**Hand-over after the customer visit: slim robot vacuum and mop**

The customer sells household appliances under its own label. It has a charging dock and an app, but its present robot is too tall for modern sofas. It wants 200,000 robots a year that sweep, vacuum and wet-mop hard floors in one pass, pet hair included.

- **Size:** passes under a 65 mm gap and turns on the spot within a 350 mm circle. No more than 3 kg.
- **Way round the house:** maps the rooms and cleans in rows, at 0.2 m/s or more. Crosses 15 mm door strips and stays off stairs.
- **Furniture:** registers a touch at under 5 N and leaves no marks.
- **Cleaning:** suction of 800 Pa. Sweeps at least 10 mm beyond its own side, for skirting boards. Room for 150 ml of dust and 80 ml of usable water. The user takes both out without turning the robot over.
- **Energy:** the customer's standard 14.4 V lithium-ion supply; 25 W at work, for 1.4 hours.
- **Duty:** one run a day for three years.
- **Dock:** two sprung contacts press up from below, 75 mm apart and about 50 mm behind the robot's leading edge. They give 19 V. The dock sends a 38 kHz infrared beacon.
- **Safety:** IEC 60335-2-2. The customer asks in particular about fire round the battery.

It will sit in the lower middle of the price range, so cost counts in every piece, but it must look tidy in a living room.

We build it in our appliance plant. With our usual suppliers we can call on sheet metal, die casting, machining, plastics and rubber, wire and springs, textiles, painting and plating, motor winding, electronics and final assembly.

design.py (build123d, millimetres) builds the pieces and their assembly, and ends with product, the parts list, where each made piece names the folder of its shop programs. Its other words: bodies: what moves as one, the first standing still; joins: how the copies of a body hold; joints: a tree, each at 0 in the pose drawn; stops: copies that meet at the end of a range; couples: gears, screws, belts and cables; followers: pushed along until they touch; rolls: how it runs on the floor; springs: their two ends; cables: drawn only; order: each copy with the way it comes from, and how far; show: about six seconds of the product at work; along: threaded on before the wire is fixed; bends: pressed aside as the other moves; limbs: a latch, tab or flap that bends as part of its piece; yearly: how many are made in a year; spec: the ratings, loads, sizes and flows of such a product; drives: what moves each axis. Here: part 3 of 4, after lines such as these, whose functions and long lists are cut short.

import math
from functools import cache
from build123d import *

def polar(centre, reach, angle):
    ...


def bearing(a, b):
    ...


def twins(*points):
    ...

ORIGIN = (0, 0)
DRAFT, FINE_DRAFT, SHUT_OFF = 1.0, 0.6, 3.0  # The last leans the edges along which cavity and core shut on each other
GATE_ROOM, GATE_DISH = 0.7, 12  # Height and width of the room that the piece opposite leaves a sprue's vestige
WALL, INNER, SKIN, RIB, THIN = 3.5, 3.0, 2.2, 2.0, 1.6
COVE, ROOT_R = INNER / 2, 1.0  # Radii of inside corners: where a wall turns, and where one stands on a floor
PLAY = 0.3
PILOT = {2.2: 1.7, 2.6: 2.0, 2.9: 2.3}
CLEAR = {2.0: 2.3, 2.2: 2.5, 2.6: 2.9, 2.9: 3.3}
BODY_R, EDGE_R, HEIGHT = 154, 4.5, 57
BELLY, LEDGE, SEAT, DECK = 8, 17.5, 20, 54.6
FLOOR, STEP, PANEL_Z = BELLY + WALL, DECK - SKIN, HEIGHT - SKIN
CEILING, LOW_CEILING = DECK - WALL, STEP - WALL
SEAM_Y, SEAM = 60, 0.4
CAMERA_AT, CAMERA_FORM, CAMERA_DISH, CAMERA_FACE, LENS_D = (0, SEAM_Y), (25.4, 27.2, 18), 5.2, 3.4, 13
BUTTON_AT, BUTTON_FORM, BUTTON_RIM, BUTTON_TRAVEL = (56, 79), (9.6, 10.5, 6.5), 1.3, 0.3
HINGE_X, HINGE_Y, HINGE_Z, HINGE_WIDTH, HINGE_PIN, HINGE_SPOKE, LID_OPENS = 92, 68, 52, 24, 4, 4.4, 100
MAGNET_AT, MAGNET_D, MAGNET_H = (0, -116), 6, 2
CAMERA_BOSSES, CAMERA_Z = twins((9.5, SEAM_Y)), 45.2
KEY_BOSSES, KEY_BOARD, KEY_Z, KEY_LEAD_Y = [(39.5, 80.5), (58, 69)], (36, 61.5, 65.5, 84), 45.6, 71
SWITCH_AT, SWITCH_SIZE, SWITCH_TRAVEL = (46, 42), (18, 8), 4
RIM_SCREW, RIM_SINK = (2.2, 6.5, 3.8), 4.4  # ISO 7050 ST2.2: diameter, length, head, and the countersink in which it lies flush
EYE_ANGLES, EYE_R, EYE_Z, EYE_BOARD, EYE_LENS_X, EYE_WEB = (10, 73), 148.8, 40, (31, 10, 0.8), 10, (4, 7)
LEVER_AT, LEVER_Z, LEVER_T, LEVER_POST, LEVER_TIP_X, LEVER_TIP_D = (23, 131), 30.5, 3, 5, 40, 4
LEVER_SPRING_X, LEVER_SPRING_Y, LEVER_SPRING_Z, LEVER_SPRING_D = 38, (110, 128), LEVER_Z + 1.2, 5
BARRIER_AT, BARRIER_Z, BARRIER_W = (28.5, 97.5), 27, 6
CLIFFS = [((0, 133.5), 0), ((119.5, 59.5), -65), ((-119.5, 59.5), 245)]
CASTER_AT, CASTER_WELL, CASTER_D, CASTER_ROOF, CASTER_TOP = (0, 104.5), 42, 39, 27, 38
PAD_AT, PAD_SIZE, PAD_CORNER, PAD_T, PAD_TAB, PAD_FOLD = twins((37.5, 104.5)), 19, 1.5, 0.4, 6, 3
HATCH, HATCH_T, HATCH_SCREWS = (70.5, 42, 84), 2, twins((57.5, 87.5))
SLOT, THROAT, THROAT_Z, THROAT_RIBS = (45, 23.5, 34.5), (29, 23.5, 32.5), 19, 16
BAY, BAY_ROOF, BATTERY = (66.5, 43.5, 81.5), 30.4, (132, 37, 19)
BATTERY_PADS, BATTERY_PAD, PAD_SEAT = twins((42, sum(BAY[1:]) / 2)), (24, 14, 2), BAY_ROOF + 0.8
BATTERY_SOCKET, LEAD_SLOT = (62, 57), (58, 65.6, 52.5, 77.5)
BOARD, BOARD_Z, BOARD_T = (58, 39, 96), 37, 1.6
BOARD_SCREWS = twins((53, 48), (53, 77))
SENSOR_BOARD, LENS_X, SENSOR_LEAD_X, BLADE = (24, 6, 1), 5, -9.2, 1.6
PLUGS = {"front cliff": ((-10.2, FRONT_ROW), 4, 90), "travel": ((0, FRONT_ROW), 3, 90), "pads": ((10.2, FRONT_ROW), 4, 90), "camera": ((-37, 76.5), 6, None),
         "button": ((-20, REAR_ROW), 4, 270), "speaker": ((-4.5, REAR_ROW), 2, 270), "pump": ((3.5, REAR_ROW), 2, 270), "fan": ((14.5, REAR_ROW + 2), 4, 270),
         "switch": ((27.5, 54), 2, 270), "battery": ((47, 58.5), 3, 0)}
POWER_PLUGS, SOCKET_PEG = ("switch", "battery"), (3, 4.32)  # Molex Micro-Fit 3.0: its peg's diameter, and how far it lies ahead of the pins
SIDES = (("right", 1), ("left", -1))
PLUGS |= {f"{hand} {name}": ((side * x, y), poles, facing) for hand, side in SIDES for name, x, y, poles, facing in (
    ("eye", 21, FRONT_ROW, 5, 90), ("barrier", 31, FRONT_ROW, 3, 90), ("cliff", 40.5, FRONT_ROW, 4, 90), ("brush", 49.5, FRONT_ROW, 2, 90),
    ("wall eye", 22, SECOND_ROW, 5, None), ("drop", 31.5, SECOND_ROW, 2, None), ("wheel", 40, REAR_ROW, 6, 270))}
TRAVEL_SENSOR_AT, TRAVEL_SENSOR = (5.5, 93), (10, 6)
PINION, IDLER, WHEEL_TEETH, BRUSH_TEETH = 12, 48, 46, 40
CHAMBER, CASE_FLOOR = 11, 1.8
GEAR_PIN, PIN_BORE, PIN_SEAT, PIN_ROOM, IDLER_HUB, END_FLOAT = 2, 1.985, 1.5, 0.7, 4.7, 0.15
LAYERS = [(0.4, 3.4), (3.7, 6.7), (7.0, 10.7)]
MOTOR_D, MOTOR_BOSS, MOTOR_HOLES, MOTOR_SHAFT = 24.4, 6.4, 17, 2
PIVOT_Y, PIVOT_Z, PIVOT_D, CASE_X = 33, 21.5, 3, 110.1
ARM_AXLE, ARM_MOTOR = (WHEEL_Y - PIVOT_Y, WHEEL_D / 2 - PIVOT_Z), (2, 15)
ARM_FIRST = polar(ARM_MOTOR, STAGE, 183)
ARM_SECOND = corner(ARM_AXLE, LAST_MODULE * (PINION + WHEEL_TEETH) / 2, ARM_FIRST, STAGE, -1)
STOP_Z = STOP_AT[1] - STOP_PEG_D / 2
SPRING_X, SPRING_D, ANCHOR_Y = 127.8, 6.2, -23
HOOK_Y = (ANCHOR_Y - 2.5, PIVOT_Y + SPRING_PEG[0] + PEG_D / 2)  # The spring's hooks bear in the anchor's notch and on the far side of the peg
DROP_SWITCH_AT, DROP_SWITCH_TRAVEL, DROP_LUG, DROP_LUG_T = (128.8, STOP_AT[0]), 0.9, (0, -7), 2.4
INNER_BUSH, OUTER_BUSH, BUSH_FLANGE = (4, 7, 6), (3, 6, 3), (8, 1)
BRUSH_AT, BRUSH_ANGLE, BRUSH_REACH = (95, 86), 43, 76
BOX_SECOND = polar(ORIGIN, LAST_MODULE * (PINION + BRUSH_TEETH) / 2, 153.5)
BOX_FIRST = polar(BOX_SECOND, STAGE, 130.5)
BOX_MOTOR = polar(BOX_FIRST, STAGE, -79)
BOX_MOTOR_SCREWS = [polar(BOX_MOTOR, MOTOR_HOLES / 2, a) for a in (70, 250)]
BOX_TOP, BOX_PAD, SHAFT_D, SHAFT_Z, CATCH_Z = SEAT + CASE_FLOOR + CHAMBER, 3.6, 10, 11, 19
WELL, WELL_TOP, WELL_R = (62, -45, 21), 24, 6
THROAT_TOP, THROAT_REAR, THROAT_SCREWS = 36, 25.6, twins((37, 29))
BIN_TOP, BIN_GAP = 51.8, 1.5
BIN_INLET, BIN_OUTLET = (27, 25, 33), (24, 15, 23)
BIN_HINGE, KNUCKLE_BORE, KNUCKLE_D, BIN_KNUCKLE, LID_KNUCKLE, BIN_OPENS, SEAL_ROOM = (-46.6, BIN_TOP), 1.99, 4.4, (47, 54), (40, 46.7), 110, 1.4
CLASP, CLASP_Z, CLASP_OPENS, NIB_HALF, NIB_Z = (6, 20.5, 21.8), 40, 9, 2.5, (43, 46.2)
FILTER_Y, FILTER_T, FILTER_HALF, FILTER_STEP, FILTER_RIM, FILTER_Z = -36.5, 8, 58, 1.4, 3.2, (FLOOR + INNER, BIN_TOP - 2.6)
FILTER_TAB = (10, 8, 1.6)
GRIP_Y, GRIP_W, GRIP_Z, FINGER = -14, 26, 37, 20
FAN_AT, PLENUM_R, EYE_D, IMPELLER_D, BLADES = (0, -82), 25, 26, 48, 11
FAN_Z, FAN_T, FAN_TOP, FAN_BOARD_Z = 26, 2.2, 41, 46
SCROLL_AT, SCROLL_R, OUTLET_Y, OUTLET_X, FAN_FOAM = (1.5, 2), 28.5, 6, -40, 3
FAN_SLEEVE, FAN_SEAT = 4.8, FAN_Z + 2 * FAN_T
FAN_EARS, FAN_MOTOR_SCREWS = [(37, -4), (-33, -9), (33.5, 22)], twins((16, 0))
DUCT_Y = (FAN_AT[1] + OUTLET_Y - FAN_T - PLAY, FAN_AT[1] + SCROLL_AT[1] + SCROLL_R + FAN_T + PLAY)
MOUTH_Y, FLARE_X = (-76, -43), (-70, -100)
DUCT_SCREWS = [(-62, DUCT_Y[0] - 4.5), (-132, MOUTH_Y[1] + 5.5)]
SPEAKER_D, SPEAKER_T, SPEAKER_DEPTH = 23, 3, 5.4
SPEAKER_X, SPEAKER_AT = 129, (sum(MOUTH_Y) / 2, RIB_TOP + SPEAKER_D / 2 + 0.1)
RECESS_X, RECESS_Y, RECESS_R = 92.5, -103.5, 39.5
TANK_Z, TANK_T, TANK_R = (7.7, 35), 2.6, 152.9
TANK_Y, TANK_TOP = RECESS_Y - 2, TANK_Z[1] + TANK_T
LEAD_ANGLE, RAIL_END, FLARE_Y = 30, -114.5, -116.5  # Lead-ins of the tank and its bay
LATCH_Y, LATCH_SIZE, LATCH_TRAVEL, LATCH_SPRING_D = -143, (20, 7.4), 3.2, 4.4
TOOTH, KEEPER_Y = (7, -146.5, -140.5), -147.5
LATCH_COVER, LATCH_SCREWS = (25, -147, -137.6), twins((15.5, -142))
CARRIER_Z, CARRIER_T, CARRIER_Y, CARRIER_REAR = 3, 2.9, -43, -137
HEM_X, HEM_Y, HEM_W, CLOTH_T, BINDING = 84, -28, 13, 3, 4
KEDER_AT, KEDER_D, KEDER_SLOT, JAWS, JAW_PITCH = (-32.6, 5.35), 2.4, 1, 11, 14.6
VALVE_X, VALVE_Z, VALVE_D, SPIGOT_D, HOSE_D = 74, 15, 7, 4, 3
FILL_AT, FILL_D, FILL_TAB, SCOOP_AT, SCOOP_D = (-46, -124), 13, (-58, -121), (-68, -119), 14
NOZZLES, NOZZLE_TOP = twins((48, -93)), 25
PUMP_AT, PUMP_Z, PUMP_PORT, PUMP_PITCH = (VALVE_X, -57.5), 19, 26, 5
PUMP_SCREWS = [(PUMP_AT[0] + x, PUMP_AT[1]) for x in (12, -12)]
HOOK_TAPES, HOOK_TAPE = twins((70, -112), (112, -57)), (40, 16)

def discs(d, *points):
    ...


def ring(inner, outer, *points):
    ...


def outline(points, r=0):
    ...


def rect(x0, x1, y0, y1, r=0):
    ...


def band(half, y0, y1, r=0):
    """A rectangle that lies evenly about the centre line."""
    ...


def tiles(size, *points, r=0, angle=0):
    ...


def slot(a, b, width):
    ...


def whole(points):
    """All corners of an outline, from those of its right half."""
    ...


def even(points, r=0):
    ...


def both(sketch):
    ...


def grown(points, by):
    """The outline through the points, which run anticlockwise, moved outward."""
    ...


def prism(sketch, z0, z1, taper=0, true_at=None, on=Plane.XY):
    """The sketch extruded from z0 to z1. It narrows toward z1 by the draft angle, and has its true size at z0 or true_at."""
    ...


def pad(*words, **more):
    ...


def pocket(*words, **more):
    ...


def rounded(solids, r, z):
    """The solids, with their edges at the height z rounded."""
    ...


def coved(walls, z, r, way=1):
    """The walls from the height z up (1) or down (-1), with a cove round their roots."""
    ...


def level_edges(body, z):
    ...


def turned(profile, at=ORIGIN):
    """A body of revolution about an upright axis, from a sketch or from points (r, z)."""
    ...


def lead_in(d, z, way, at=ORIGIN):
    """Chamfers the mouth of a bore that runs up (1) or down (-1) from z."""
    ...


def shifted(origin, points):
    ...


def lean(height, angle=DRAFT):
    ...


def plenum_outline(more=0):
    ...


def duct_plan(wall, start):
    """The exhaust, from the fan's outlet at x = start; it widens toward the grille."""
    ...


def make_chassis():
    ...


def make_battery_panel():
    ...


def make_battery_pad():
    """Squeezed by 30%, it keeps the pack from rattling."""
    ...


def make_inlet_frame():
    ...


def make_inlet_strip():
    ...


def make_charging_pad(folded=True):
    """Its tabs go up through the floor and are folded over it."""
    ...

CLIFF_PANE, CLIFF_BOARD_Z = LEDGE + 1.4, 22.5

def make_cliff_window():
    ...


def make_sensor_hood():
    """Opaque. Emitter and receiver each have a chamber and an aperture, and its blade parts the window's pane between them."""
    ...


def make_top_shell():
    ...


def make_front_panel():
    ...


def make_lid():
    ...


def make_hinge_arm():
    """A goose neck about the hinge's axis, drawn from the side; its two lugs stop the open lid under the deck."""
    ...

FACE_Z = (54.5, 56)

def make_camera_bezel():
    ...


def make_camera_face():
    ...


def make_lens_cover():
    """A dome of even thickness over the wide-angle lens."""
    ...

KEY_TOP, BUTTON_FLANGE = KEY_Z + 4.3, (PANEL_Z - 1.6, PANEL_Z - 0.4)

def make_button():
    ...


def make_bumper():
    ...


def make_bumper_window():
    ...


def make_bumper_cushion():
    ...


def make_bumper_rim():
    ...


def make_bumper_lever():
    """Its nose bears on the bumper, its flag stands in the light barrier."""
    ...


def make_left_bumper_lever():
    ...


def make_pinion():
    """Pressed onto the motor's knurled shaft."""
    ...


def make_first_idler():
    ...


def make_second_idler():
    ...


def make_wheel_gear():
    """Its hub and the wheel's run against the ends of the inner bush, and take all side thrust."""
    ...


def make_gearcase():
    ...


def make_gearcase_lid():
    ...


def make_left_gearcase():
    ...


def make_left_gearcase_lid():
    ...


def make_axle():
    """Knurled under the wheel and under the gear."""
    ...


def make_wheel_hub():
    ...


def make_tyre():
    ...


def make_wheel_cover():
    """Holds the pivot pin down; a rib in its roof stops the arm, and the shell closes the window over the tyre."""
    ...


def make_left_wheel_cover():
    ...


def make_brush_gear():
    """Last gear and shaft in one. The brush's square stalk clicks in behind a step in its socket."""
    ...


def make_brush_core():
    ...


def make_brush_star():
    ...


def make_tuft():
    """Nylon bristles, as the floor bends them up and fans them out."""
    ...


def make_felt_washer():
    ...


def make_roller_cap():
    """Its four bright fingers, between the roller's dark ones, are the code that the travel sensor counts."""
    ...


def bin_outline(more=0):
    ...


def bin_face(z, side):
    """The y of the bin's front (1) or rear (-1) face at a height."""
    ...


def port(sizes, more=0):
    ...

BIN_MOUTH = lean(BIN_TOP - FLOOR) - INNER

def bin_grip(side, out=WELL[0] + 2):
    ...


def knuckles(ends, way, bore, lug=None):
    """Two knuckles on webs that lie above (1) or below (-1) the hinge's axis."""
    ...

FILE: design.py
def make_bin():
    """185 ml ahead of the filter. It is lifted by two ledges over finger recesses, and its front edge is bevelled over the inlet's bosses."""
    heel = WELL[2] - BIN_GAP
    bevel = lambda lift: outline([(heel - 9.5 - lift, FLOOR - 1), (heel + 5, FLOOR - 1), (heel + 5, FLOOR + 13.5 + lift)])
    with BuildPart() as tub:
        pad(bin_outline(), BIN_TOP, FLOOR, DRAFT, FLOOR)
        pocket(bevel(1.2), -70, 70, on=Plane.YZ)
        fillet(level_edges(tub, FLOOR), COVE)
        with BuildPart(mode=Mode.SUBTRACT) as room:
            pad(bin_outline(-INNER), BIN_TOP, FLOOR + INNER, DRAFT, FLOOR)
            pocket(bevel(5), -70, 70, on=Plane.YZ)
            fillet(level_edges(room, FLOOR + INNER), COVE)
        guides = rect(FILTER_HALF - 3, WELL[0] - 1.6, FILTER_Y + FILTER_T + 0.5, FILTER_Y + FILTER_T + 2.5) + rect(FILTER_HALF - 8, FILTER_HALF - 6, WELL[1] + BIN_GAP + 1, FILTER_Y - 0.3)
        pad(both(guides), FLOOR + 1, BIN_TOP - 4, FINE_DRAFT, BIN_TOP - 22)
        pocket(port(BIN_INLET), -heel - 2, -heel + INNER + 1, on=Plane.XZ)
        pocket(port(BIN_OUTLET), -WELL[1] + 1, -WELL[1] - BIN_GAP - INNER - COVE, on=Plane.XZ)
        add(bin_grip(1) + bin_grip(-1), mode=Mode.SUBTRACT)
        pad(tiles((6, GRIP_W - 6), *twins((WELL[0] + 0.5, GRIP_Y)), r=1), BIN_TOP, BIN_TOP - 3, DRAFT)
        # Hinge knuckles, the clasp's nib and the seal's rebate
        add(knuckles(BIN_KNUCKLE, -1, KNUCKLE_BORE))
        nib = CLASP[1] + 0.8
        pad(outline([(heel, NIB_Z[0]), (nib, NIB_Z[0]), (nib, NIB_Z[0] + 0.6), (heel, NIB_Z[1] + 0.4)]), -NIB_HALF, NIB_HALF, on=Plane.YZ)
        pocket(bin_outline(BIN_MOUTH + 1.8), BIN_TOP, BIN_TOP - SEAL_ROOM)
    return tub.part


def clasp_window(out=CLASP[2] + 1):
    return prism(band(NIB_HALF + PLAY, NIB_Z[0] - 0.04, NIB_Z[1]), -CLASP[1], -out, on=Plane.XZ)


def make_bin_lid():
    """Hinged at the rear, where two lugs stop it open, and shut by a thumb clasp. Its rib bears on the filter's seal."""
    half, _, face = CLASP
    lug_r = 0.9
    lug_l = (bin_face(BIN_TOP - 4.3, -1) - BIN_HINGE[0] - lug_r) / math.cos(math.radians(180 - BIN_OPENS))
    with BuildPart() as lid:
        pad(bin_outline(BIN_MOUTH + INNER) + band(half, 0, face), BIN_TOP, BIN_TOP + 2.6)
        pad(band(FILTER_HALF + 0.7, FILTER_Y + 0.2, FILTER_Y + 1.8), FILTER_Z[1], BIN_TOP)
        add(knuckles(LID_KNUCKLE, 1, GEAR_PIN + 0.2, slot(BIN_HINGE, polar(BIN_HINGE, lug_l, 180), 2 * lug_r)))
        pad(band(*CLASP), BIN_TOP, CLASP_Z, FINE_DRAFT)
        pad(band(half - 0.5, face - 0.5, face + 1.5), CLASP_Z, CLASP_Z + 1.5)
        add(clasp_window(), mode=Mode.SUBTRACT)
    return lid.part


def gasket(sketch, thickness=2):
    with BuildPart() as foam:
        pad(sketch, 0, thickness)
    return foam.part


def make_bin_seal():
    """The shut lid squeezes it by 30% on the bin's rebate."""
    return gasket(bin_outline(BIN_MOUTH + 1.6) - bin_outline(BIN_MOUTH - 0.4))


def filter_room(more, r=0):
    """The bin's section at the filter, which widens upward, grown all round."""
    half = lambda z: WELL[0] - 0.6 - INNER + lean(z - FLOOR) + more
    return even([(half(FILTER_Z[0]), FILTER_Z[0] - more), (half(FILTER_Z[1]), FILTER_Z[1] + more)], r)


def make_filter_seal():
    """It lies on a step of the frame, and its lower corners follow the bin's coves."""
    squeeze = 0.6
    upper = filter_room(squeeze, 1) & band(70, sum(FILTER_Z) / 2, HEIGHT)
    return gasket(filter_room(squeeze, COVE + squeeze) + upper - filter_room(-FILTER_STEP))


def make_throat_gasket():
    return gasket(band(THROAT[0] + SKIN, WELL_TOP, THROAT_TOP + 1) - band(THROAT[0] - 1.5, 0, THROAT_TOP - 2.6))


def make_inlet_gasket():
    return gasket(port(BIN_INLET, 3.6) - port(BIN_INLET))


def make_outlet_gasket():
    return gasket(band(PLENUM_R + 4, FLOOR + 0.4, BIN_OUTLET[2] + 5, 2) - port(BIN_OUTLET))


def make_fan_gasket():
    """It lies on the plenum's wall; its front edge is squeezed by the shell's collar."""
    return gasket((plenum_outline(3) & band(60, -170, WELL[1] - INNER + 0.8)) - (plenum_outline(-0.6) & band(60, -170, WELL[1] - INNER - 3)), FAN_FOAM)


def make_flap():
    """Bonded along its top 3 mm; the air bends it open, and at rest it keeps the dirt in. Here it stays shut."""
    with BuildPart() as flap:
        pad(band(BIN_INLET[0] + 2, BIN_INLET[1] - 1, BIN_INLET[2] + 9, 1), 0, 0.5)
    return flap.part


def filter_outline(inset, r=0):
    return band(FILTER_HALF - inset, FILTER_Z[0] + inset, FILTER_Z[1] - inset, r)


def filter_tab(more=0):
    half, _, thick = FILTER_TAB
    return band(half + more, FILTER_Z[1] - thick - more, FILTER_Z[1] + more)


def make_filter_frame():
    back = FILTER_T - 0.5
    with BuildPart() as frame:
        pad(filter_outline(0, COVE), 0, back - 2, FINE_DRAFT)
        pad(filter_room(-FILTER_STEP), back - 2, back)
        pocket(filter_outline(FILTER_RIM), FILTER_T, 1.2, FINE_DRAFT, 1.2)
        pocket(both(rect(1.5, FILTER_HALF - 4.5, FILTER_Z[0] + 4.5, FILTER_Z[1] - 4.5, 2)), 0, 1.2)
        # Pull tab, and two keys that land on the bin's guides if the filter is turned round
        pad(filter_tab(), 0, -FILTER_TAB[1], FINE_DRAFT)
        pad(both(rect(FILTER_HALF - 3, FILTER_HALF - 1.7, FILTER_Z[0] + 2, FILTER_Z[1] - 2)), back, back + 2.5)
    return frame.part


def make_filter_pleats():
    pleats, inset, paper = 44, FILTER_RIM + 0.05, 0.6
    fold = [((FILTER_HALF - inset) * (k / pleats - 1), 1.2 if k % 2 == 0 else FILTER_T - 1.3) for k in range(2 * pleats + 1)]
    with BuildPart() as media:
        pad(outline(fold + [(x, z + paper) for x, z in fold[::-1]]), inset - FILTER_Z[1], -FILTER_Z[0] - inset, on=Plane.XZ)
    return media.part


def make_prefilter():
    with BuildPart() as mesh:
        pad(filter_outline(0.2, COVE) - filter_tab(0.2), 0, 0.5)
    return mesh.part


def scroll_outline(more=0, end=0):
    return discs(2 * (SCROLL_R + more), SCROLL_AT) + rect(OUTLET_X - end, SCROLL_AT[0], OUTLET_Y - more, SCROLL_AT[1] + SCROLL_R + more)


def fan_ears():
    return Sketch() + [slot(at, polar(at, 7, bearing(at, SCROLL_AT)), FAN_SLEEVE + 4) for at in FAN_EARS]


def make_fan_base():
    """Roof of the plenum, with the fan's eye."""
    with BuildPart() as base:
        pad(scroll_outline(FAN_T) + fan_ears() + band(PLENUM_R + 3, 0, WELL[1] - FAN_AT[1] - INNER - 0.6) + discs(2 * PLENUM_R + 6, ORIGIN), FAN_Z, FAN_Z + FAN_T)
        pocket(discs(EYE_D, ORIGIN) + discs(FAN_SLEEVE + 0.4, *FAN_EARS), FAN_Z, FAN_Z + FAN_T)
        pad(ring(EYE_D, EYE_D + 2.4, ORIGIN), FAN_Z - 1.5, FAN_Z)
    return base.part


def scroll_room():
    return rounded(prism(scroll_outline(0, 2), FAN_Z + FAN_T, FAN_TOP - FAN_T, SHUT_OFF, (FAN_Z + FAN_TOP) / 2), FAN_T / 2, FAN_TOP - FAN_T)


def make_fan_scroll():
    foot = FAN_Z + FAN_T
    with BuildPart() as scroll:
        pad(scroll_outline(FAN_T), foot, FAN_TOP, FINE_DRAFT)
        fillet(level_edges(scroll, FAN_TOP).sort_by(Axis.X)[1:], 1.5 * FAN_T)
        pad(fan_ears(), foot, foot + FAN_T)
        add(scroll_room(), mode=Mode.SUBTRACT)
        add(coved(prism(discs(26.4, ORIGIN), FAN_TOP, FAN_BOARD_Z, DRAFT), FAN_TOP, FAN_T / 2))
        pad(discs(5, *FAN_MOTOR_SCREWS) + slot(*FAN_MOTOR_SCREWS, 1.6), FAN_TOP, FAN_BOARD_Z, DRAFT)
        pocket(discs(23, ORIGIN), FAN_BOARD_Z, FAN_TOP - FAN_T, DRAFT, FAN_TOP - FAN_T)
        pocket(discs(PILOT[2.2], *FAN_MOTOR_SCREWS), FAN_BOARD_Z, FAN_TOP - 0.6)
        pocket(discs(FAN_SLEEVE + 0.4, *FAN_EARS), foot, foot + FAN_T)
    return scroll.part


IMPELLER_Z, FAN_SHAFT = (FAN_Z + FAN_T + 0.7, FAN_TOP - FAN_T - 0.8), 2.3


def make_impeller():
    low, high = IMPELLER_Z
    line = [(EYE_D / 2 - 1.5, 0, 0.8), (IMPELLER_D / 2 - 6, -26, 1), (IMPELLER_D / 2 - 0.6, -46, 1.1)]
    with BuildSketch() as blade:
        with BuildLine():
            flanks = [[polar(ORIGIN, r, a + side * math.degrees(half / r)) for r, a, half in line] for side in (1, -1)]
            for flank, end in zip(flanks, (0, -1)):
                ThreePointArc(*flank)
                Line(flanks[0][end], flanks[1][end])
        make_face()
    with BuildPart() as wheel:
        pad(discs(IMPELLER_D, ORIGIN), high - 1.4, high)
        with PolarLocations(0, BLADES):
            pad(blade.sketch, high - 1.4, low, FINE_DRAFT, low)
        pad(discs(6.4, ORIGIN), high - 1.4, low + 1.5, 3)
        pocket(discs(FAN_SHAFT - 0.02, ORIGIN), low, high)
        lead_in(FAN_SHAFT, high, -1)
    return wheel.part


def duct_outline(wall=0, past=0):
    return duct_plan(wall, OUTLET_X - PLAY + past) & discs(2 * (BODY_R - WALL - 0.4 + past), ORIGIN)


def duct_room():
    with BuildSketch(mode=Mode.PRIVATE) as plan:
        add(duct_outline(INNER, 3))
        fillet([v for v in plan.vertices() if round(v.X) in FLARE_X], 10)
    return rounded(prism(plan.sketch, SEAT, FAN_TOP - FAN_T, SHUT_OFF, FAN_Z + FAN_T), COVE, FAN_TOP - FAN_T)


def make_exhaust_duct():
    with BuildPart() as duct:
        pad(duct_outline(), SEAT, FAN_TOP + PLAY, DRAFT)
        pad(Sketch() + [slot((x, y), (x, sum(DUCT_Y) / 2), 6.4) for x, y in DUCT_SCREWS], SEAT, SEAT + RIB)
        add(duct_room(), mode=Mode.SUBTRACT)
        pocket(discs(CLEAR[2.6], *DUCT_SCREWS), SEAT, SEAT + RIB)
    return duct.part


def make_fan_mount():
    """Squeezed by a quarter when the screw seats on its sleeve."""
    with BuildPart() as mount:
        pad(ring(FAN_SLEEVE + 0.2, FAN_SLEEVE + 5, ORIGIN), 0, 2)
    return mount.part


# Tank and mop


def tank_outline(more=0, wider=0, nose=2.5):
    """Its front corners are bevelled, to find the bay."""
    half = RECESS_X - 0.9 + wider
    front = whole([(half, -170), (half, TANK_Y - lean(nose, 90 - LEAD_ANGLE)), (half - nose, TANK_Y)])
    return (discs(2 * (TANK_R + more), ORIGIN) & grown(front, more)) - discs(2 * (RECESS_R + 1 - more), FAN_AT)


def latch_slot():
    """A groove in its front clears the latch's gate."""
    groove = band(2, LATCH_Y, LATCH_Y + LATCH_SIZE[1] / 2 + PLAY + GATE_ROOM)
    return tiles([size + 2 * PLAY for size in LATCH_SIZE], (0, LATCH_Y)) + band(8, -170, LATCH_Y) + groove


def tank_inside(more=0):
    """The water's room, round the latch's slot."""
    half, front = (size / 2 + PLAY + TANK_T for size in LATCH_SIZE)
    with BuildSketch() as s:
        add(tank_outline(more - TANK_T) - band(half, -170, LATCH_Y + front))
        fillet(s.vertices(), COVE)
    return s.sketch


def make_tank():
    """Holds 117 ml, 95 of them above its outlet."""
    low, high = TANK_Z
    floor = low + TANK_T
    with BuildPart() as tank:
        pad(tank_outline() - latch_slot(), high, low, FINE_DRAFT, low)
        add(rounded(prism(tank_inside(), high, floor, FINE_DRAFT, low), TANK_T / 2, floor), mode=Mode.SUBTRACT)
        pad(discs(5.6, *LATCH_SCREWS), low + 1, low + 6.6, DRAFT)
        pocket(discs(PILOT[2.2], *LATCH_SCREWS), low, low + 5.4)
        # Seat of the outlet valve, and room in the cove for its bead
        pocket(discs(VALVE_D + 2, (VALVE_X, VALVE_Z)), -TANK_Y + TANK_T, -TANK_Y + 2 * TANK_T, on=Plane.XZ)
        pocket(discs(VALVE_D, (VALVE_X, VALVE_Z)), -TANK_Y - 1, -TANK_Y + TANK_T + 1, on=Plane.XZ)
    return tank.part


def fill_recess(more=0):
    return slot(FILL_AT, FILL_TAB, FILL_D + 4 + 2 * more)


def make_tank_top():
    """Its two ends ride on the chassis's rails, and a scoop lets a finger under the plug's tab."""
    low, scoop = TANK_Z[1], TANK_TOP - 4
    with BuildPart() as top:
        pad(tank_outline(0, 4, 1.3), low, TANK_TOP)
        pocket(outline([(TANK_Y, TANK_TOP - 1), (TANK_Y, TANK_TOP), (TANK_Y - lean(1, 90 - LEAD_ANGLE), TANK_TOP)]), -100, 100, on=Plane.YZ)
        pad(tank_inside(0.1) - tank_outline(-TANK_T - 1.2) - band(LATCH_SIZE[0] / 2 + TANK_T + 2, -170, LATCH_Y), low - 1.5, low)
        pad(fill_recess(THIN), low - 1.6, low)
        pad(discs(SCOOP_D + 2 * THIN, SCOOP_AT), low, scoop - THIN, 10)
        pocket(fill_recess(0.2), TANK_TOP - 1.6, TANK_TOP)
        pocket(discs(SCOOP_D, SCOOP_AT), TANK_TOP, scoop, 10)
        pocket(discs(FILL_D, FILL_AT) + band(TOOTH[0] + PLAY, TOOTH[1] - 0.5, TOOTH[2] + 0.5), low - 2, TANK_TOP)
    return top.part


def make_fill_plug():
    """Peeled out by its tab. Its ramped bead springs out under the tank's top, and a pinhole lets air in."""
    r, neck = FILL_D / 2, TANK_Z[1] - 1.6
    with BuildPart() as plug:
        pad(fill_recess(), TANK_TOP - 1.6, TANK_TOP - 0.1)
        add(turned([(r - 1.4, neck - 2.8), (r - 0.4, neck - 2.8), (r + 0.6, neck - 1.1), (r + 0.6, neck - 0.6), (r + 0.25, neck), (r + 0.25, TANK_TOP - 1.6), (r - 1.4, TANK_TOP - 1.6)], FILL_AT))
        pocket(discs(1, FILL_AT), TANK_TOP - 2, TANK_TOP)
    return plug.part


def make_tank_valve():
    """As the spigot holds it open; its slit closes when the tank is drawn off, and a bead keeps it in the wall."""
    bore, seat = SPIGOT_D / 2 - 0.6, VALVE_D / 2 + 0.2
    with BuildPart() as valve:
        add(turned([(bore + 0.5, -0.7), (seat + 1.2, -0.7), (seat + 1.2, 0), (seat, 0), (seat, TANK_T + 0.1), (seat + 0.5, TANK_T + 0.1), (seat + 0.5, TANK_T + 0.6),
                    (bore + 1, TANK_T + 3), (bore - 0.1, TANK_T + 3), (bore - 0.1, 0)]))
    return valve.part


def make_spigot():
    """Bonded into the chassis; its nose opens the tank's valve, its tail takes the hose."""
    r, nose, bore, reach = SPIGOT_D / 2 - 0.05, SPIGOT_D / 2 - 0.5, 0.5, 10
    with BuildPart() as spigot:
        add(turned([(bore, -WALL - 4), (nose, -WALL - 4), (r, -WALL), (r, 0.1), (r + 1.4, 0.1), (r + 1.4, 1.1), (nose + 0.2, 1.1), (nose, reach), (bore, reach)]))
    return spigot.part

LATCH_Z, LATCH_TAB_Z, LATCH_ROOF = TANK_Z[0] + LATCH_TRAVEL, 20, TANK_Z[1] - 2


def make_latch():
    rear = -LATCH_SIZE[1] / 2
    with BuildPart() as latch:
        pad(tiles(LATCH_SIZE, ORIGIN, r=0.6), LATCH_TAB_Z, TANK_Z[1], FINE_DRAFT)
        pad(tiles(LATCH_SIZE, ORIGIN, r=0.6), LATCH_TAB_Z, LATCH_Z, FINE_DRAFT)
        pad(band(7.5, -TANK_R - LATCH_Y, rear + 1, 0.8), LATCH_TAB_Z, LATCH_TAB_Z + 2.4)
        # Cored tooth with its lead-in, and the spring's pocket
        back, toe = (y - LATCH_Y for y in TOOTH[1:])
        pad(band(TOOTH[0], back, toe), TANK_Z[1], TANK_TOP + 2.8, FINE_DRAFT)
        pocket(outline([(toe, TANK_TOP - 0.2), (toe, TANK_TOP + 3.8), (toe - lean(4, 90 - LEAD_ANGLE), TANK_TOP + 3.8)]), -8, 8, on=Plane.YZ)
        pocket(Sketch() + [rect(x - 1.1, x + 1.1, back + 2, toe + 1) for x in (-4, 0, 4)], TANK_TOP + 3, TANK_Z[1], FINE_DRAFT)
        pocket(tiles((LATCH_SPRING_D + 0.5, LATCH_SPRING_D + 0.5), ORIGIN, *twins((6.2, 0)), r=0.5), LATCH_Z, LATCH_ROOF, FINE_DRAFT, LATCH_ROOF - 6)
    return latch.part


def make_latch_cover():
    with BuildPart() as cover:
        pad(band(*LATCH_COVER, 1.5), TANK_Z[0] - 1.8, TANK_Z[0])
        pad(discs(2.8, (0, LATCH_Y)), TANK_Z[0], TANK_Z[0] + 3)
        pocket(discs(CLEAR[2.2], *LATCH_SCREWS), 0, TANK_Z[0])
    return cover.part


def mop_outline(inset, wings, front):
    """The round back and square wings of carrier and cloth, with the tongue between the wheels."""
    with BuildSketch() as s:
        add(discs(2 * (TANK_R - inset), ORIGIN) & band(170, CARRIER_REAR + inset, wings))
        fillet([v for v in s.vertices() if v.Y < wings - 1], 40 - inset)
        fillet([v for v in s.vertices() if v.Y > wings - 1], 5)
        add(band(HEM_X - max(inset - 2.5, 0), wings - 1, front))
    return s.sketch


KEDER_BACK, KEDER_FRONT = KEDER_AT[0] - KEDER_D / 2 - 0.2, HEM_Y - 2
JAW_X = [JAW_PITCH * (k - (JAWS - 1) / 2) for k in range(JAWS)]


def jaw(way):
    """Section of the upper (1) or lower (-1) half of the channel that holds the cloth's corded hem."""
    y, z = KEDER_AT
    outer, inner, lip = (z + way * size for size in ((TANK_Z[0] - CARRIER_Z) / 2, KEDER_D / 2 + 0.1, KEDER_SLOT / 2))
    return outline([(KEDER_BACK, inner), (y + 0.7, inner), (y + 1.5, lip), (KEDER_FRONT, lip), (KEDER_FRONT, outer), (KEDER_BACK, outer)])


def jaw_room(x, top=TANK_Z[0]):
    """An upper jaw's sides and front lean with the steel that rises under it."""
    return prism(rect(x - JAW_PITCH / 2 + 1, x + JAW_PITCH / 2 - 1, KEDER_BACK - 1, KEDER_FRONT), CARRIER_Z, top, SHUT_OFF)


def make_pad_carrier():
    top, lip = CARRIER_Z + CARRIER_T, KEDER_BACK
    with BuildPart() as carrier:
        pad(mop_outline(0, CARRIER_Y, lip - 1), CARRIER_Z, top, DRAFT)
        # The hem's channel: upper and lower jaws take turns along it, so that the mould needs no slide
        pad(band(JAWS * JAW_PITCH / 2, lip - RIB, lip), CARRIER_Z, TANK_Z[0], FINE_DRAFT, TANK_Z[0])
        for k, x in enumerate(JAW_X):
            with BuildPart():
                pad(jaw(1 if k % 2 else -1), x - JAW_PITCH / 2 + 1, x + JAW_PITCH / 2 - 1, on=Plane.YZ)
                if k % 2:
                    add(jaw_room(x), mode=Mode.INTERSECT)
        # Rim, ribs, drip cups and the tank's locators
        ribs = tiles((RIB, 100), *twins((25, -90), (75, -90))) + tiles((RIB, 60), *twins((115, -70))) + tiles((300, RIB), (0, -60), (0, -80), (0, -112))
        walls = (mop_outline(0.5, CARRIER_Y - 0.5, lip) - mop_outline(2.1, CARRIER_Y - 2.1, lip - 1) + (ribs & mop_outline(1, CARRIER_Y - 1, lip))) & band(170, -170, CARRIER_Y - 0.5)
        pad(walls + ring(8, 10.8, *NOZZLES), top, TANK_Z[0], DRAFT)
        pad(tiles((1.6, 10), *twins((RECESS_X - 0.1, -115))), top, TANK_Z[0] + 0.2)
        pocket(discs(4, *NOZZLES), CARRIER_Z, top)
        pocket(tiles([size + 0.6 for size in HOOK_TAPE], *HOOK_TAPES), CARRIER_Z, CARRIER_Z + 0.5)
    return carrier.part


def cloth_outline(inset, front):
    return mop_outline(2.5 + inset, CARRIER_Y - 3 - inset, front)


def make_cloth():
    with BuildPart() as cloth:
        pad(cloth_outline(0.5, HEM_Y - HEM_W), 0, CLOTH_T)
    return cloth.part


def make_cloth_binding():
    """An overlock seam, which wraps and pinches the edge of cloth and hem."""
    with BuildPart() as binding:
        pad(cloth_outline(0, HEM_Y) - cloth_outline(BINDING, HEM_Y + 1), -0.04, CLOTH_T + 0.04)
        pocket(cloth_outline(0.5, HEM_Y + 1), 0.4, CLOTH_T - 0.4)
    return binding.part


def make_cloth_hem():
    """Its corded edge slides from the side into the carrier's channel."""
    y, z = KEDER_AT
    flag = KEDER_SLOT / 2 - 0.1
    with BuildPart() as hem:
        with BuildSketch(Plane.YZ) as section:
            add(rect(HEM_Y - HEM_W, HEM_Y, CARRIER_Z - CLOTH_T, CARRIER_Z) + rect(y, HEM_Y, CARRIER_Z, z + flag))
            fillet(section.vertices().group_by(Axis.X)[-1], 1.5)
            add(rect(y, KEDER_FRONT + 0.2, CARRIER_Z, z - flag), mode=Mode.SUBTRACT)
            add(discs(KEDER_D, KEDER_AT))
        extrude(amount=HEM_X - 0.5, both=True)
    return hem.part


def make_hook_tape():
    with BuildPart() as tape:
        pad(tiles(HOOK_TAPE, ORIGIN), 0, 0.5)
    return tape.part


# Bare circuit boards


def board(sketch, holes, thickness):
    with BuildPart() as laminate:
        pad(sketch, 0, thickness)
        if holes:
            pocket(discs(CLEAR[2.2], *holes), 0, thickness)
    return laminate.part


def make_main_board():
    """The two power sockets each have a peg that snaps into it."""
    with BuildPart() as laminate:
        add(board(band(*BOARD, 3), BOARD_SCREWS, BOARD_T))
        pocket(discs(SOCKET_PEG[0], *[polar(PLUGS[name][0], SOCKET_PEG[1], PLUGS[name][2]) for name in POWER_PLUGS]), 0, BOARD_T)
    return laminate.part


def make_button_board():
    return board(rect(*KEY_BOARD, 2), KEY_BOSSES, 1.2)


def make_sensor_board():
    return board(tiles(SENSOR_BOARD[:2], ORIGIN, r=1), [], SENSOR_BOARD[2])


def make_eye_board():
    return board(tiles(EYE_BOARD[:2], ORIGIN, r=1), [], EYE_BOARD[2])


# Springs and bought parts


def tube(inner, outer, length):
    with BuildPart() as part:
        pad(ring(inner, outer, ORIGIN) if inner else discs(outer, ORIGIN), 0, length)
    return part.part


# wire, outside, active coils, free length, fitted length
WHEEL_SPRING = (0.8, SPRING_D, 41, 42, HOOK_Y[1] - HOOK_Y[0])  # Its lengths are taken inside the hooks
LEVER_SPRING = (0.4, LEVER_SPRING_D, 12, 24, LEVER_SPRING_Y[1] - LEVER_SPRING_Y[0])
LATCH_SPRING = (0.5, LATCH_SPRING_D, 15, 32, LATCH_ROOF - TANK_Z[0])
INITIAL_TENSION = 2.5  # N, wound into the wheel spring


def coil(wire, outer, coils, free, fitted):
    return tube(outer - 2 * wire, outer, fitted)


def make_wheel_spring():
    return coil(*WHEEL_SPRING)


def make_lever_spring():
    return coil(*LEVER_SPRING)


def make_latch_spring():
    return coil(*LATCH_SPRING)


def screw(d, length, tapping=True):
    """A pan head with a cross recess."""
    head, high = (1.9 * d, 0.83 * d) if tapping else (2 * d, 0.8 * d)
    point = [(0.1 * d, -length), (d / 2, 0.8 * d - length)] if tapping else [(0.38 * d, -length), (d / 2, 0.12 * d - length)]
    with BuildPart() as part:
        add(turned([(0, -length), *point, (d / 2, 0), (head / 2, 0), (head / 2, 0.56 * high), (head / 3, high), (0, high)]))
        pocket(tiles((d, d / 4), ORIGIN) + tiles((d / 4, d), ORIGIN), 0.45 * high, high)
    return part.part


def make_rim_screw():
    """A countersunk head with a cross recess. Its top lies on z = 0, and its length includes the head."""
    d, length, head = RIM_SCREW
    with BuildPart() as part:
        add(turned([(0, -length), (0.1 * d, -length), (d / 2, 0.8 * d - length), (d / 2, (d - RIM_SINK) / 2), (head / 2, (head - RIM_SINK) / 2), (head / 2, 0), (0, 0)]))
        pocket(tiles((d, d / 4), ORIGIN) + tiles((d / 4, d), ORIGIN), -0.3 * d, 0)
    return part.part


def dowel(d, length):
    with BuildPart() as pin:
        Cylinder(d / 2, length, align=(Align.CENTER, Align.CENTER, Align.MIN))
        chamfer(pin.edges().filter_by(GeomType.CIRCLE), d / 10)
    return pin.part


def make_outer_bush():
    """Its flange lies inside the gearcase, so that it cannot work out."""
    bore, outer, length = OUTER_BUSH
    with BuildPart() as bush:
        pad(ring(bore, outer + 0.04, ORIGIN), 0, length)
        pad(ring(bore, BUSH_FLANGE[0], ORIGIN), 0, BUSH_FLANGE[1])
    return bush.part


WHEEL_MOTOR_L, BRUSH_MOTOR_L = 30.8, 12.4


def motor_can(length):
    """Its face lies on z = 0, with two M2 holes 17 apart."""
    with BuildPart() as can:
        pad(discs(MOTOR_D, ORIGIN), -length, 0)
        chamfer(can.edges().filter_by(GeomType.CIRCLE), 0.6)
        pad(discs(MOTOR_BOSS, ORIGIN), 0, 1.4)
        pocket(discs(MOTOR_SHAFT + 0.06, ORIGIN), -length, 2)
        pocket(discs(MOTOR_D - 9, ORIGIN), 2.5 - length, -4)
        pocket(discs(2, *twins((MOTOR_HOLES / 2, 0))), -3.4, 0)
    return can.part


def motor_rotor(length, shaft, tail=0):
    with BuildPart() as rotor:
        pad(discs(MOTOR_SHAFT, ORIGIN), -length - tail, shaft)
        pad(discs(MOTOR_D - 9.6, ORIGIN), 2.6 - length, -4.1)
        if tail:
            pad(discs(11, ORIGIN), -length - tail, 2.2 - length - tail)
    return rotor.part


def make_wheel_motor():
    with BuildPart() as motor:
        add(motor_can(WHEEL_MOTOR_L))
        # Encoder board with its Hall sensor
        pad(ring(4, 22, ORIGIN), -WHEEL_MOTOR_L - 1.2, -WHEEL_MOTOR_L)
        pad(tiles((4, 1.6), (0, 7.2)), -WHEEL_MOTOR_L - 4, -WHEEL_MOTOR_L - 1.2)
    return motor.part


def make_fan_motor():
    """Driver board with the bearing tube and the windings."""
    with BuildPart() as stator:
        pad(discs(28, ORIGIN) + slot(*FAN_MOTOR_SCREWS, 7) + tiles((18, 20), (0, 12)), FAN_BOARD_Z, FAN_BOARD_Z + THIN)
        pad(tiles((6, 6), (0, 9)) + tiles((9, 4), (0, 19)), FAN_BOARD_Z + THIN, FAN_BOARD_Z + 3.2)
        pad(discs(17, ORIGIN), FAN_BOARD_Z - 6, FAN_BOARD_Z)
        pocket(discs(FAN_SHAFT + 0.06, ORIGIN) + discs(CLEAR[2.2], *FAN_MOTOR_SCREWS), FAN_BOARD_Z - 7, FAN_BOARD_Z + THIN)
    return stator.part


def make_fan_rotor():
    with BuildPart() as rotor:
        pad(discs(21.6, ORIGIN), FAN_BOARD_Z - 7.2, FAN_BOARD_Z - 0.6)
        pocket(discs(17.6, ORIGIN), FAN_BOARD_Z - 6.1, FAN_BOARD_Z)
        pad(discs(FAN_SHAFT, ORIGIN), IMPELLER_Z[0] + 1.5, FAN_BOARD_Z + THIN + 0.8)
        pad(discs(4, ORIGIN), FAN_BOARD_Z + THIN + 0.1, FAN_BOARD_Z + THIN + 0.6)
    return rotor.part


def make_battery():
    """Four 18650 cells, two by two, with their protection board, in a sleeve."""
    length, width, height = BATTERY
    with BuildPart() as pack:
        pad(tiles((width, height), (0, height / 2), r=height / 2 - 0.5), -length / 2, length / 2, on=Plane.YZ)
        # Keyed socket; the lead's loop lets the pack down far enough to unplug it
        pad(tiles((6.4, 6), (BATTERY_SOCKET[0], BATTERY_SOCKET[1] - sum(BAY[1:]) / 2)), height, height + 5.6)
    return pack.part


def make_pump():
    """Its inlet lies between its two outlets."""
    ears = shifted((-PUMP_AT[0], -PUMP_AT[1]), PUMP_SCREWS)
    with BuildPart() as pump:
        pad(tiles((15.4, 12), ORIGIN, r=4), -20, 0, on=Plane.XZ)
        pad(tiles((18, 14), ORIGIN, r=2), 0, 20, on=Plane.XZ)
        pad(slot(*ears, 6), 0, 2)
        pad(ring(1.4, 2.6, ORIGIN, *twins((PUMP_PITCH, 0))), 20, PUMP_PORT, on=Plane.XZ)
        pocket(discs(CLEAR[2.2], *ears), 0, 2)
    return pump.part


def make_camera():
    with BuildPart() as camera:
        pad(tiles((25, 20), ORIGIN, r=2), CAMERA_Z - 1.2, CAMERA_Z)
        pad(tiles((13, 13), ORIGIN, r=1), CAMERA_Z, LOW_CEILING - 0.4)
        pad(discs(10, ORIGIN), CAMERA_Z, FACE_Z[0] - 0.2)
        pocket(discs(6, ORIGIN), FACE_Z[0] - 0.8, FACE_Z[0])
        pocket(discs(CLEAR[2.2], *[(x, 0) for x, _ in CAMERA_BOSSES]), 0, CAMERA_Z)
    return camera.part


def make_light_barrier():
    """Its fork opens toward the front."""
    with BuildPart() as barrier:
        pad(band(BARRIER_W / 2, 4, 14), 0, 10)
        pocket(band(BARRIER_W / 2, 6.5, 14), LEVER_Z - BARRIER_Z - 0.6, LEVER_Z + LEVER_T - BARRIER_Z + 0.6)
        pad(slot(ORIGIN, (0, 3), 5.4), 0, THIN)
        pocket(discs(CLEAR[2.2], ORIGIN), 0, THIN)
    return barrier.part


def make_travel_sensor():
    """The main board keeps it in its seat."""
    with BuildPart() as sensor:
        pad(tiles([size - 0.2 for size in TRAVEL_SENSOR], ORIGIN), 0, BOARD_Z - CASTER_ROOF - INNER - 0.1)
    return sensor.part


def switch_case(size, height, bore, depth):
    with BuildPart() as case:
        pad(tiles(size, ORIGIN), 0, height)
        pocket(bore, height - depth, height)
    return case.part


def make_drop_switch():
    height = STOP_Z - SEAT - 0.3
    with BuildPart() as switch:
        add(switch_case((3, 8.2), height, discs(1.7, ORIGIN), 2.5 + DROP_SWITCH_TRAVEL - 1))
        pad(discs(1.3, (0, 3), (0, -3)), -1.3, 0)
        pad(discs(4.4, DROP_LUG) + band(1.5, DROP_LUG[1], -4), 0, DROP_LUG_T)
        pocket(discs(CLEAR[2.2], DROP_LUG), 0, DROP_LUG_T)
    return switch.part


def make_main_switch():
    with BuildPart() as switch:
        pad(tiles([size - 0.2 for size in SWITCH_SIZE], ORIGIN), -6.5, 0)
        side = SWITCH_SIZE[1] / 2 - 0.1
        pad(both(outline([(side, -6), (side + 0.6, -WALL - 0.1), (side, -WALL - 0.1)])), -2, 2, on=Plane.YZ)
        pad(tiles([size + 4 for size in SWITCH_SIZE], ORIGIN, r=1), 0, 0.8)
        pocket(tiles((8 + SWITCH_TRAVEL, 5.1), ORIGIN), -2, 1)
    return switch.part


def make_switch_slider():
    with BuildPart() as slider:
        pad(tiles((8, 5), ORIGIN), -2, 1.2)
        pad(tiles((2, 5), ORIGIN), 1.2, 2)
    return slider.part


def make_speaker():
    with BuildPart() as speaker:
        pad(discs(SPEAKER_D, ORIGIN), -SPEAKER_T, 0)
        pad(discs(13, ORIGIN), -SPEAKER_DEPTH, -SPEAKER_T)
        pocket(discs(SPEAKER_D - 4, ORIGIN), -1, 0)
    return speaker.part


# Places


def pair(*places):
    """Each place on the right, then its mirror image on the left."""
    out = []
    for place in places:
        p = Plane(place)
        out += [place, Plane((-p.origin.X, p.origin.Y, p.origin.Z), (p.x_dir.X, -p.x_dir.Y, -p.x_dir.Z), (-p.z_dir.X, p.z_dir.Y, p.z_dir.Z)).location]
    return out


def down(points, z):
    return [Pos(x, y, z) for x, y in points]


def up(points, z):
    return [Pos(x, y, z) * Rot(180, 0, 0) for x, y in points]


def train_angles(output, teeth, angle, second, first, motor):
    """How second idler, first idler and pinion stand when their teeth mesh with the output gear's."""
    angles = []
    for a, b, wheel in ((output, second, teeth), (second, first, IDLER), (first, motor, IDLER)):
        line = bearing(a, b)
        angle = line + 180 + 180 / PINION - (angle - line) * wheel / PINION
        angles.append(angle % (360 / PINION))
    return angles


ALONG_X, ALONG_Y = Plane.YZ.location, Rot(-90, 0, 0)
ARM = Pos(CASE_X, PIVOT_Y, PIVOT_Z) * ALONG_X
BOX = Pos(*BRUSH_AT, 0)
ARM_ANGLES = train_angles(ARM_AXLE, WHEEL_TEETH, 0, ARM_SECOND, ARM_FIRST, ARM_MOTOR)
BOX_ANGLES = train_angles(ORIGIN, BRUSH_TEETH, BRUSH_ANGLE, BOX_SECOND, BOX_FIRST, BOX_MOTOR)
BRUSHES = [Pos(side * BRUSH_AT[0], BRUSH_AT[1], 0) * Rot(0, 0, 90 - side * (90 - BRUSH_ANGLE)) for side in (1, -1)]
BOX_MOTOR_ANGLE = bearing(BOX_MOTOR, BOX_MOTOR_SCREWS[0])


def in_arm(at, z=0, angle=0):
    return pair(ARM * Pos(*at, z) * Rot(0, 0, angle))


def in_box(at, z=0, angle=0):
    return pair(BOX * Pos(*at, BOX_TOP - z) * Rot(0, 0, angle) * Rot(180, 0, 0))


def on_bin(side, out=0):
    """A sketch in x and z, laid on the bin's front (1) or rear (-1) face; its own z points to the rear."""
    return Pos(0, bin_face(0, side) + out, 0) * Rot(90 - side * DRAFT, 0, 0)


# Leads


def waypoints(corners, d):
    """Points and directions of a way through its corners, each rounded to more than three diameters."""
    points = [Vector(c) for c in corners]
    ways = [(b - a).normalized() for a, b in zip(points, points[1:])]
    through = [(points[0], ways[0])]
    for k, at in enumerate(points[1:-1], 1):
        room = min((at - points[n]).length * (0.95 if n in (0, len(points) - 1) else 0.49) for n in (k - 1, k + 1))
        cut = min(room, max(lean(4 * d + 2, ways[k - 1].get_angle(ways[k]) / 2), 2))
        through += [(at - ways[k - 1] * cut, ways[k - 1]), (at + ways[k] * cut, ways[k])]
    return through + [(points[-1], ways[-1])]


def harness(d, finishes, corners, last="frame"):
    """Cores that lie side by side round one way."""
    count, cores = len(finishes), []
    spread = d / 2 / math.sin(math.pi / count) if count > 1 else 0
    way = waypoints(corners, d + 2 * spread)
    for k, finish in enumerate(finishes):
        aside, heading, through = Vector(polar(ORIGIN, spread, 360 * k / count)), Vector(0, 0, 1), []
        for at, ahead in way:
            if heading.cross(ahead).length > 0.01:
                aside = aside.rotate(Axis((0, 0, 0), heading.cross(ahead)), heading.get_angle(ahead))
            heading = ahead
            through.append([last if at is way[-1][0] else "frame", [round(v, 2) for v in at + aside], [round(v, 3) for v in ahead]])
        cores.append({"d": d, "finish": finish, "through": through})
    return cores


def plugged(name, d, colours, reach, *corners, side=1, last="frame"):
    """A harness that leaves its socket on the main board, and runs straight for its reach."""
    at, _, facing = PLUGS[name]
    top = BOARD_Z + BOARD_T
    start = [(*at, top), (*at, top + reach)] if facing is None else [(*at, top + 2.2), (*polar(at, reach, facing), top + 2.2)]
    return harness(d, [f"{colour} plastic" for colour in colours.split()], start + [(side * x, y, z) for x, y, z in corners], last)


def leads():
    """The leads of all that is fixed in the top lie in service loops, so that they are plugged in with the top held 90 above the chassis."""
    signal, power, supply = 0.8, 1.1, 1.5  # 28, 24 and 20 AWG
    cliff_z, eye_z, out = CLIFF_BOARD_Z + SENSOR_BOARD[2], EYE_Z - EYE_BOARD[1] / 2, []
    pair_of, cliff_wires, eye_wires = "red black", "red black yellow blue", "red black yellow blue orange"
    front_cliff, side_cliff = (polar(at, SENSOR_LEAD_X, angle) for at, angle in CLIFFS[:2])
    eye, wall_eye = (polar(ORIGIN, EYE_R - EYE_BOARD[2] / 2, 90 - angle) for angle in EYE_ANGLES)
    brush_motor = polar(shifted(BRUSH_AT, [BOX_MOTOR])[0], MOTOR_D / 2, 135)
    for hand, s in SIDES:
        to_pad = [(17, 104, 34), (22, 99.5, 33)] if s > 0 else [(-6, 112, 38), (10, 112, 34), (21, 99.5, 33)]
        out += [
            plugged(f"{hand} wheel", signal, "orange brown red black yellow white", 10, (58, 31, 37), (65, 23, 27), (73.4, 23, 27), (CASE_X - CASE_FLOOR - WHEEL_MOTOR_L - 1.2, 28, 31), side=s, last=f"{hand} arm"),
            plugged(f"{hand} drop", signal, "blue black", 10.4, (36, 96, 46.6), (48, 107, 46.5), (78, 106, 46), (98, 89, 44), (110.5, 78, 39.5), (110.5, 55, 30), (128.2, 48, 29), (128.4, 38, 27.5),
                    (DROP_SWITCH_AT[0], DROP_SWITCH_AT[1] + 4.1, 23), side=s),
            plugged(f"{hand} brush", signal, pair_of, 10.5, (60, 103, 44), (*brush_motor, 44), side=s),
            plugged(f"{hand} cliff", signal, cliff_wires, 12, (52, 109, 39.5), (78, 108, 38.5), (102, 91, 38.5), (*side_cliff, 36), (*side_cliff, cliff_z), side=s),
            plugged(f"{hand} barrier", signal, "red black white", 7.5, (BARRIER_AT[0], 109, 42), (BARRIER_AT[0], 109, BARRIER_Z + 10), side=s),
            plugged(f"{hand} eye", signal, eye_wires, 9, (32, 112, 45.5), (32, 131, 45.5), (23, 131, 42), (23, 110, 41), (14, 110, 37), (14, 128, 34), (19.5, 138, 28.5), (*eye, 28), (*eye, eye_z), side=s, last="bumper"),
            plugged(f"{hand} wall eye", signal, eye_wires, 10.4, (29, 95, 46.6), (47, 109.5, 44), (78, 110, 43), (101, 90, 42), (113, 76, 39), (112.5, 54, 33.5), (128, 52.5, 31), (137.5, 49.5, 28.5),
                    (*wall_eye, 28), (*wall_eye, eye_z), side=s, last="bumper"),
            plugged("pads", signal, "red red" if s > 0 else "black black", 10, *to_pad, (45.5, 99.5, 33), (45.5, PAD_AT[0][1] - 1, 22), (45.5, PAD_AT[0][1] - 1, FLOOR + PAD_T), side=s),
        ]
    hose = lambda *corners: harness(HOSE_D, ["white silicone"], corners)
    ports = [(PUMP_AT[0] + k * PUMP_PITCH, PUMP_AT[1] - PUMP_PORT, PUMP_Z) for k in (-1, 0, 1)]
    spigot, loop = (VALVE_X, RECESS_Y + WALL + 4, VALVE_Z), 46.8
    out += [
        plugged("front cliff", signal, cliff_wires, 12, (*front_cliff, 39), (*front_cliff, cliff_z)),
        plugged("travel", signal, "red black green", 7.5, (7, 106, 41), (8, 106, 33.8), (TRAVEL_SENSOR_AT[0] + 1, TRAVEL_SENSOR_AT[1] + TRAVEL_SENSOR[1] / 2, 34.4)),
        plugged("fan", power, "red black blue yellow", 17.5, (62, 27, 42), (68, 19, 32.5), (68, -51, 32.5), (42, -59, 44), (22, -59, 44), (16, FAN_AT[1] + 19, 49), (4.5, FAN_AT[1] + 19, FAN_BOARD_Z + 3.1)),
        plugged("pump", signal, pair_of, 11, (22, 31, 38), (62, 29, 34), (68.5, 17, 29), (71, -36, 31), (PUMP_AT[0], PUMP_AT[1] + 10, 33), (PUMP_AT[0], PUMP_AT[1] + 10, PUMP_Z + 6)),
        plugged("speaker", signal, pair_of, 13, (14, 28, 38), (60, 26.5, 38), (68, 18, 36), (72, 5, 28), (75, -36, 29), (108, *SPEAKER_AT), (SPEAKER_X - SPEAKER_DEPTH, *SPEAKER_AT)),
        plugged("battery", supply, "red white black", 25.5, (72.5, 75, 41), (BATTERY_SOCKET[0], 75, 34), (BATTERY_SOCKET[0], BATTERY_SOCKET[1] + 3, 34)),
        plugged("switch", supply, "red red", 22.5, (8, 31.5, loop), (-16, 31.5, loop), (-16, 44, loop), (16.5, 44, loop), (16.5, 73, loop), (29.5, 73, loop), (29.5, SWITCH_AT[1], loop),
                (SWITCH_AT[0] - SWITCH_SIZE[0] / 2, SWITCH_AT[1], loop)),
        plugged("button", signal, "red black white blue", 13, (-31, 29.5, loop), (-31, 50, loop), (-21, 50, loop), (-21, 78.5, loop), (32, 78.5, 44.5), (32, KEY_LEAD_Y, 44.5), (KEY_BOARD[0] + 0.5, KEY_LEAD_Y, KEY_Z)),
        plugged("camera", signal, "red black yellow green blue white", 10.6, (-65, 74, 48.6), (-65, 31, loop), (-38, 31, loop), (-38, SEAM_Y, 44), (-12.5, SEAM_Y, CAMERA_Z - 0.6)),
        [{"d": HOSE_D, "finish": "white silicone", "through": [["frame", list(spigot), [0, 1, 0]], ["frame", list(ports[1]), [0, 1, 0]]]}],
        hose(ports[0], (ports[0][0], -95, PUMP_Z), (ports[0][0], -95, 42), (*NOZZLES[0], 42), (*NOZZLES[0], NOZZLE_TOP)),
        hose(ports[2], (ports[2][0], -95, PUMP_Z), (ports[2][0], -95, 43.5), (52, -104, 43.5), (-24, -104, 43.5), (*NOZZLES[1], 43.5), (*NOZZLES[1], NOZZLE_TOP)),
    ]
    return [core for cores in out for core in cores]


BATTERY_Z = BELLY + HATCH_T + 0.8

if __name__ == "__main__":
    small, medium, fine = screw(2.2, 6.5), screw(2.6, 8), screw(2, 4, False)
    long_screw, shell_screw, rim_screw, fan_washer = screw(2.6, 20), screw(2.9, 9.5), make_rim_screw(), tube(3.2, 7, 0.5)
    pinion, first_idler, second_idler, wheel_gear, brush_gear = make_pinion(), make_first_idler(), make_second_idler(), make_wheel_gear(), make_brush_gear()
    axle, hub, tyre, pin, pivot_pin = make_axle(), make_wheel_hub(), make_tyre(), dowel(GEAR_PIN, CHAMBER + 2 * PIN_SEAT), dowel(PIVOT_D, 62)
    inner_bush, outer_bush = tube(INNER_BUSH[0], INNER_BUSH[1] + 0.04, INNER_BUSH[2]), make_outer_bush()
    wheel_motor, wheel_rotor = make_wheel_motor(), motor_rotor(WHEEL_MOTOR_L, CASE_FLOOR + LAYERS[0][1], 4.2)
    brush_motor, brush_rotor = motor_can(BRUSH_MOTOR_L), motor_rotor(BRUSH_MOTOR_L, BOX_PAD + LAYERS[0][1])
    wheel_spring, lever_spring, drop_switch, plunger = make_wheel_spring(), make_lever_spring(), make_drop_switch(), tube(0, 1.6, 2.5)
    core, star, tuft, felt = make_brush_core(), make_brush_star(), make_tuft(), make_felt_washer()
    contact, cliff_window, sensor_board, barrier = make_charging_pad(), make_cliff_window(), make_sensor_board(), make_light_barrier()
    hood, eye_board, battery_pad, roller_cap = make_sensor_hood(), make_eye_board(), make_battery_pad(), make_roller_cap()
    hinge_arm, magnet, washer, mount, tape = make_hinge_arm(), tube(0, MAGNET_D, MAGNET_H), tube(2.7, 6, 0.5), make_fan_mount(), make_hook_tape()
    fan, caster, camera, lever = Pos(*FAN_AT, 0), Pos(*CASTER_AT, 0), Pos(*CAMERA_AT, 0), pair(Pos(*LEVER_AT, LEVER_Z))
    cliffs = [Pos(*at, 0) * Rot(0, 0, angle) for at, angle in CLIFFS]
    filter_place = Pos(0, FILTER_Y + FILTER_T - 0.5, 0) * Rot(90, 0, 0)
    cloth = Pos(0, 0, CARRIER_Z - CLOTH_T)
    assembly = Compound(children=[
        make_chassis(),  # Chassis-1
        make_battery_panel(),  # Battery panel-1
        make_inlet_frame(),  # Inlet frame-1
        make_inlet_strip(),  # Inlet strip-1
        *[place * Rot(0, 0, 90) * contact for place in down(PAD_AT, BELLY - PAD_T)],  # Charging pad
        *[place * cliff_window for place in cliffs],  # Cliff window
        *[place * hood for place in cliffs],  # Sensor hood
        *[place * Pos(0, 0, CLIFF_BOARD_Z + SENSOR_BOARD[2]) * Rot(180, 0, 0) * sensor_board for place in cliffs],  # Sensor board
        *[Rot(0, 0, -side * angle) * Pos(0, EYE_R - EYE_BOARD[2], EYE_Z) * Rot(90, 0, 0) * Rot(0, 180, 0) * eye_board for angle in EYE_ANGLES for side in (1, -1)],  # Eye board
        Pos(0, sum(BAY[1:]) / 2, BATTERY_Z) * make_battery(),  # Battery-1
        *[place * battery_pad for place in down(BATTERY_PADS, PAD_SEAT - BATTERY_PAD[2])],  # Battery pad
        Pos(0, 0, BOARD_Z) * make_main_board(),  # Main board-1
        make_top_shell(),  # Top shell-1
        make_front_panel(),  # Front panel-1
        make_lid(),  # Lid-1
        *[Pos(x, y, HINGE_Z) * ALONG_X * hinge_arm for x, y in twins((HINGE_X, HINGE_Y))],  # Hinge arm
        *[Pos(*MAGNET_AT, z - MAGNET_H) * magnet for z in (STEP, PANEL_Z)],  # Magnet
        camera * make_camera_bezel(),  # Camera bezel-1
        camera * make_camera_face(),  # Camera face-1
        camera * make_lens_cover(),  # Lens cover-1
        camera * make_camera(),  # Camera-1
        Pos(*BUTTON_AT, 0) * make_button(),  # Button-1
        Pos(0, 0, KEY_Z - 1.2) * make_button_board(),  # Button board-1
        Pos(*BUTTON_AT, KEY_Z) * switch_case((6, 6), 3.5, discs(3.6, ORIGIN), 1 + BUTTON_TRAVEL),  # Key switch-1
        Pos(*BUTTON_AT, KEY_Z + 2.5) * tube(0, 3.5, KEY_TOP - KEY_Z - 2.5),  # Key plunger-1
        Pos(*SWITCH_AT, STEP) * make_main_switch(),  # Main switch-1
        Pos(SWITCH_AT[0] + SWITCH_TRAVEL / 2, SWITCH_AT[1], STEP) * make_switch_slider(),  # Switch slider-1
        Pos(SPEAKER_X, *SPEAKER_AT) * ALONG_X * make_speaker(),  # Speaker-1
        make_bumper(),  # Bumper-1
        make_bumper_rim(),  # Bumper rim-1
        make_bumper_window(),  # Bumper window-1
        make_bumper_cushion(),  # Bumper cushion-1

        lever[0] * make_bumper_lever(),  # Right bumper lever-1
        lever[1] * make_left_bumper_lever(),  # Left bumper lever-1
        *[Pos(x, y, LEVER_SPRING_Z) * ALONG_Y * lever_spring for x, y in twins((LEVER_SPRING_X, LEVER_SPRING_Y[0]))],  # Lever spring
        *[place * washer for place in down(twins(LEVER_AT), LEVER_Z + LEVER_T + 0.2)],  # Lever washer
        *[place * barrier for place in down(twins(BARRIER_AT), BARRIER_Z)],  # Light barrier
        in_arm(ORIGIN)[0] * make_gearcase(),  # Right gearcase-1
        in_arm(ORIGIN)[1] * make_left_gearcase(),  # Left gearcase-1
        in_arm(ORIGIN)[0] * make_gearcase_lid(),  # Right gearcase lid-1
        in_arm(ORIGIN)[1] * make_left_gearcase_lid(),  # Left gearcase lid-1
        make_wheel_cover(),  # Right wheel cover-1
        make_left_wheel_cover(),  # Left wheel cover-1
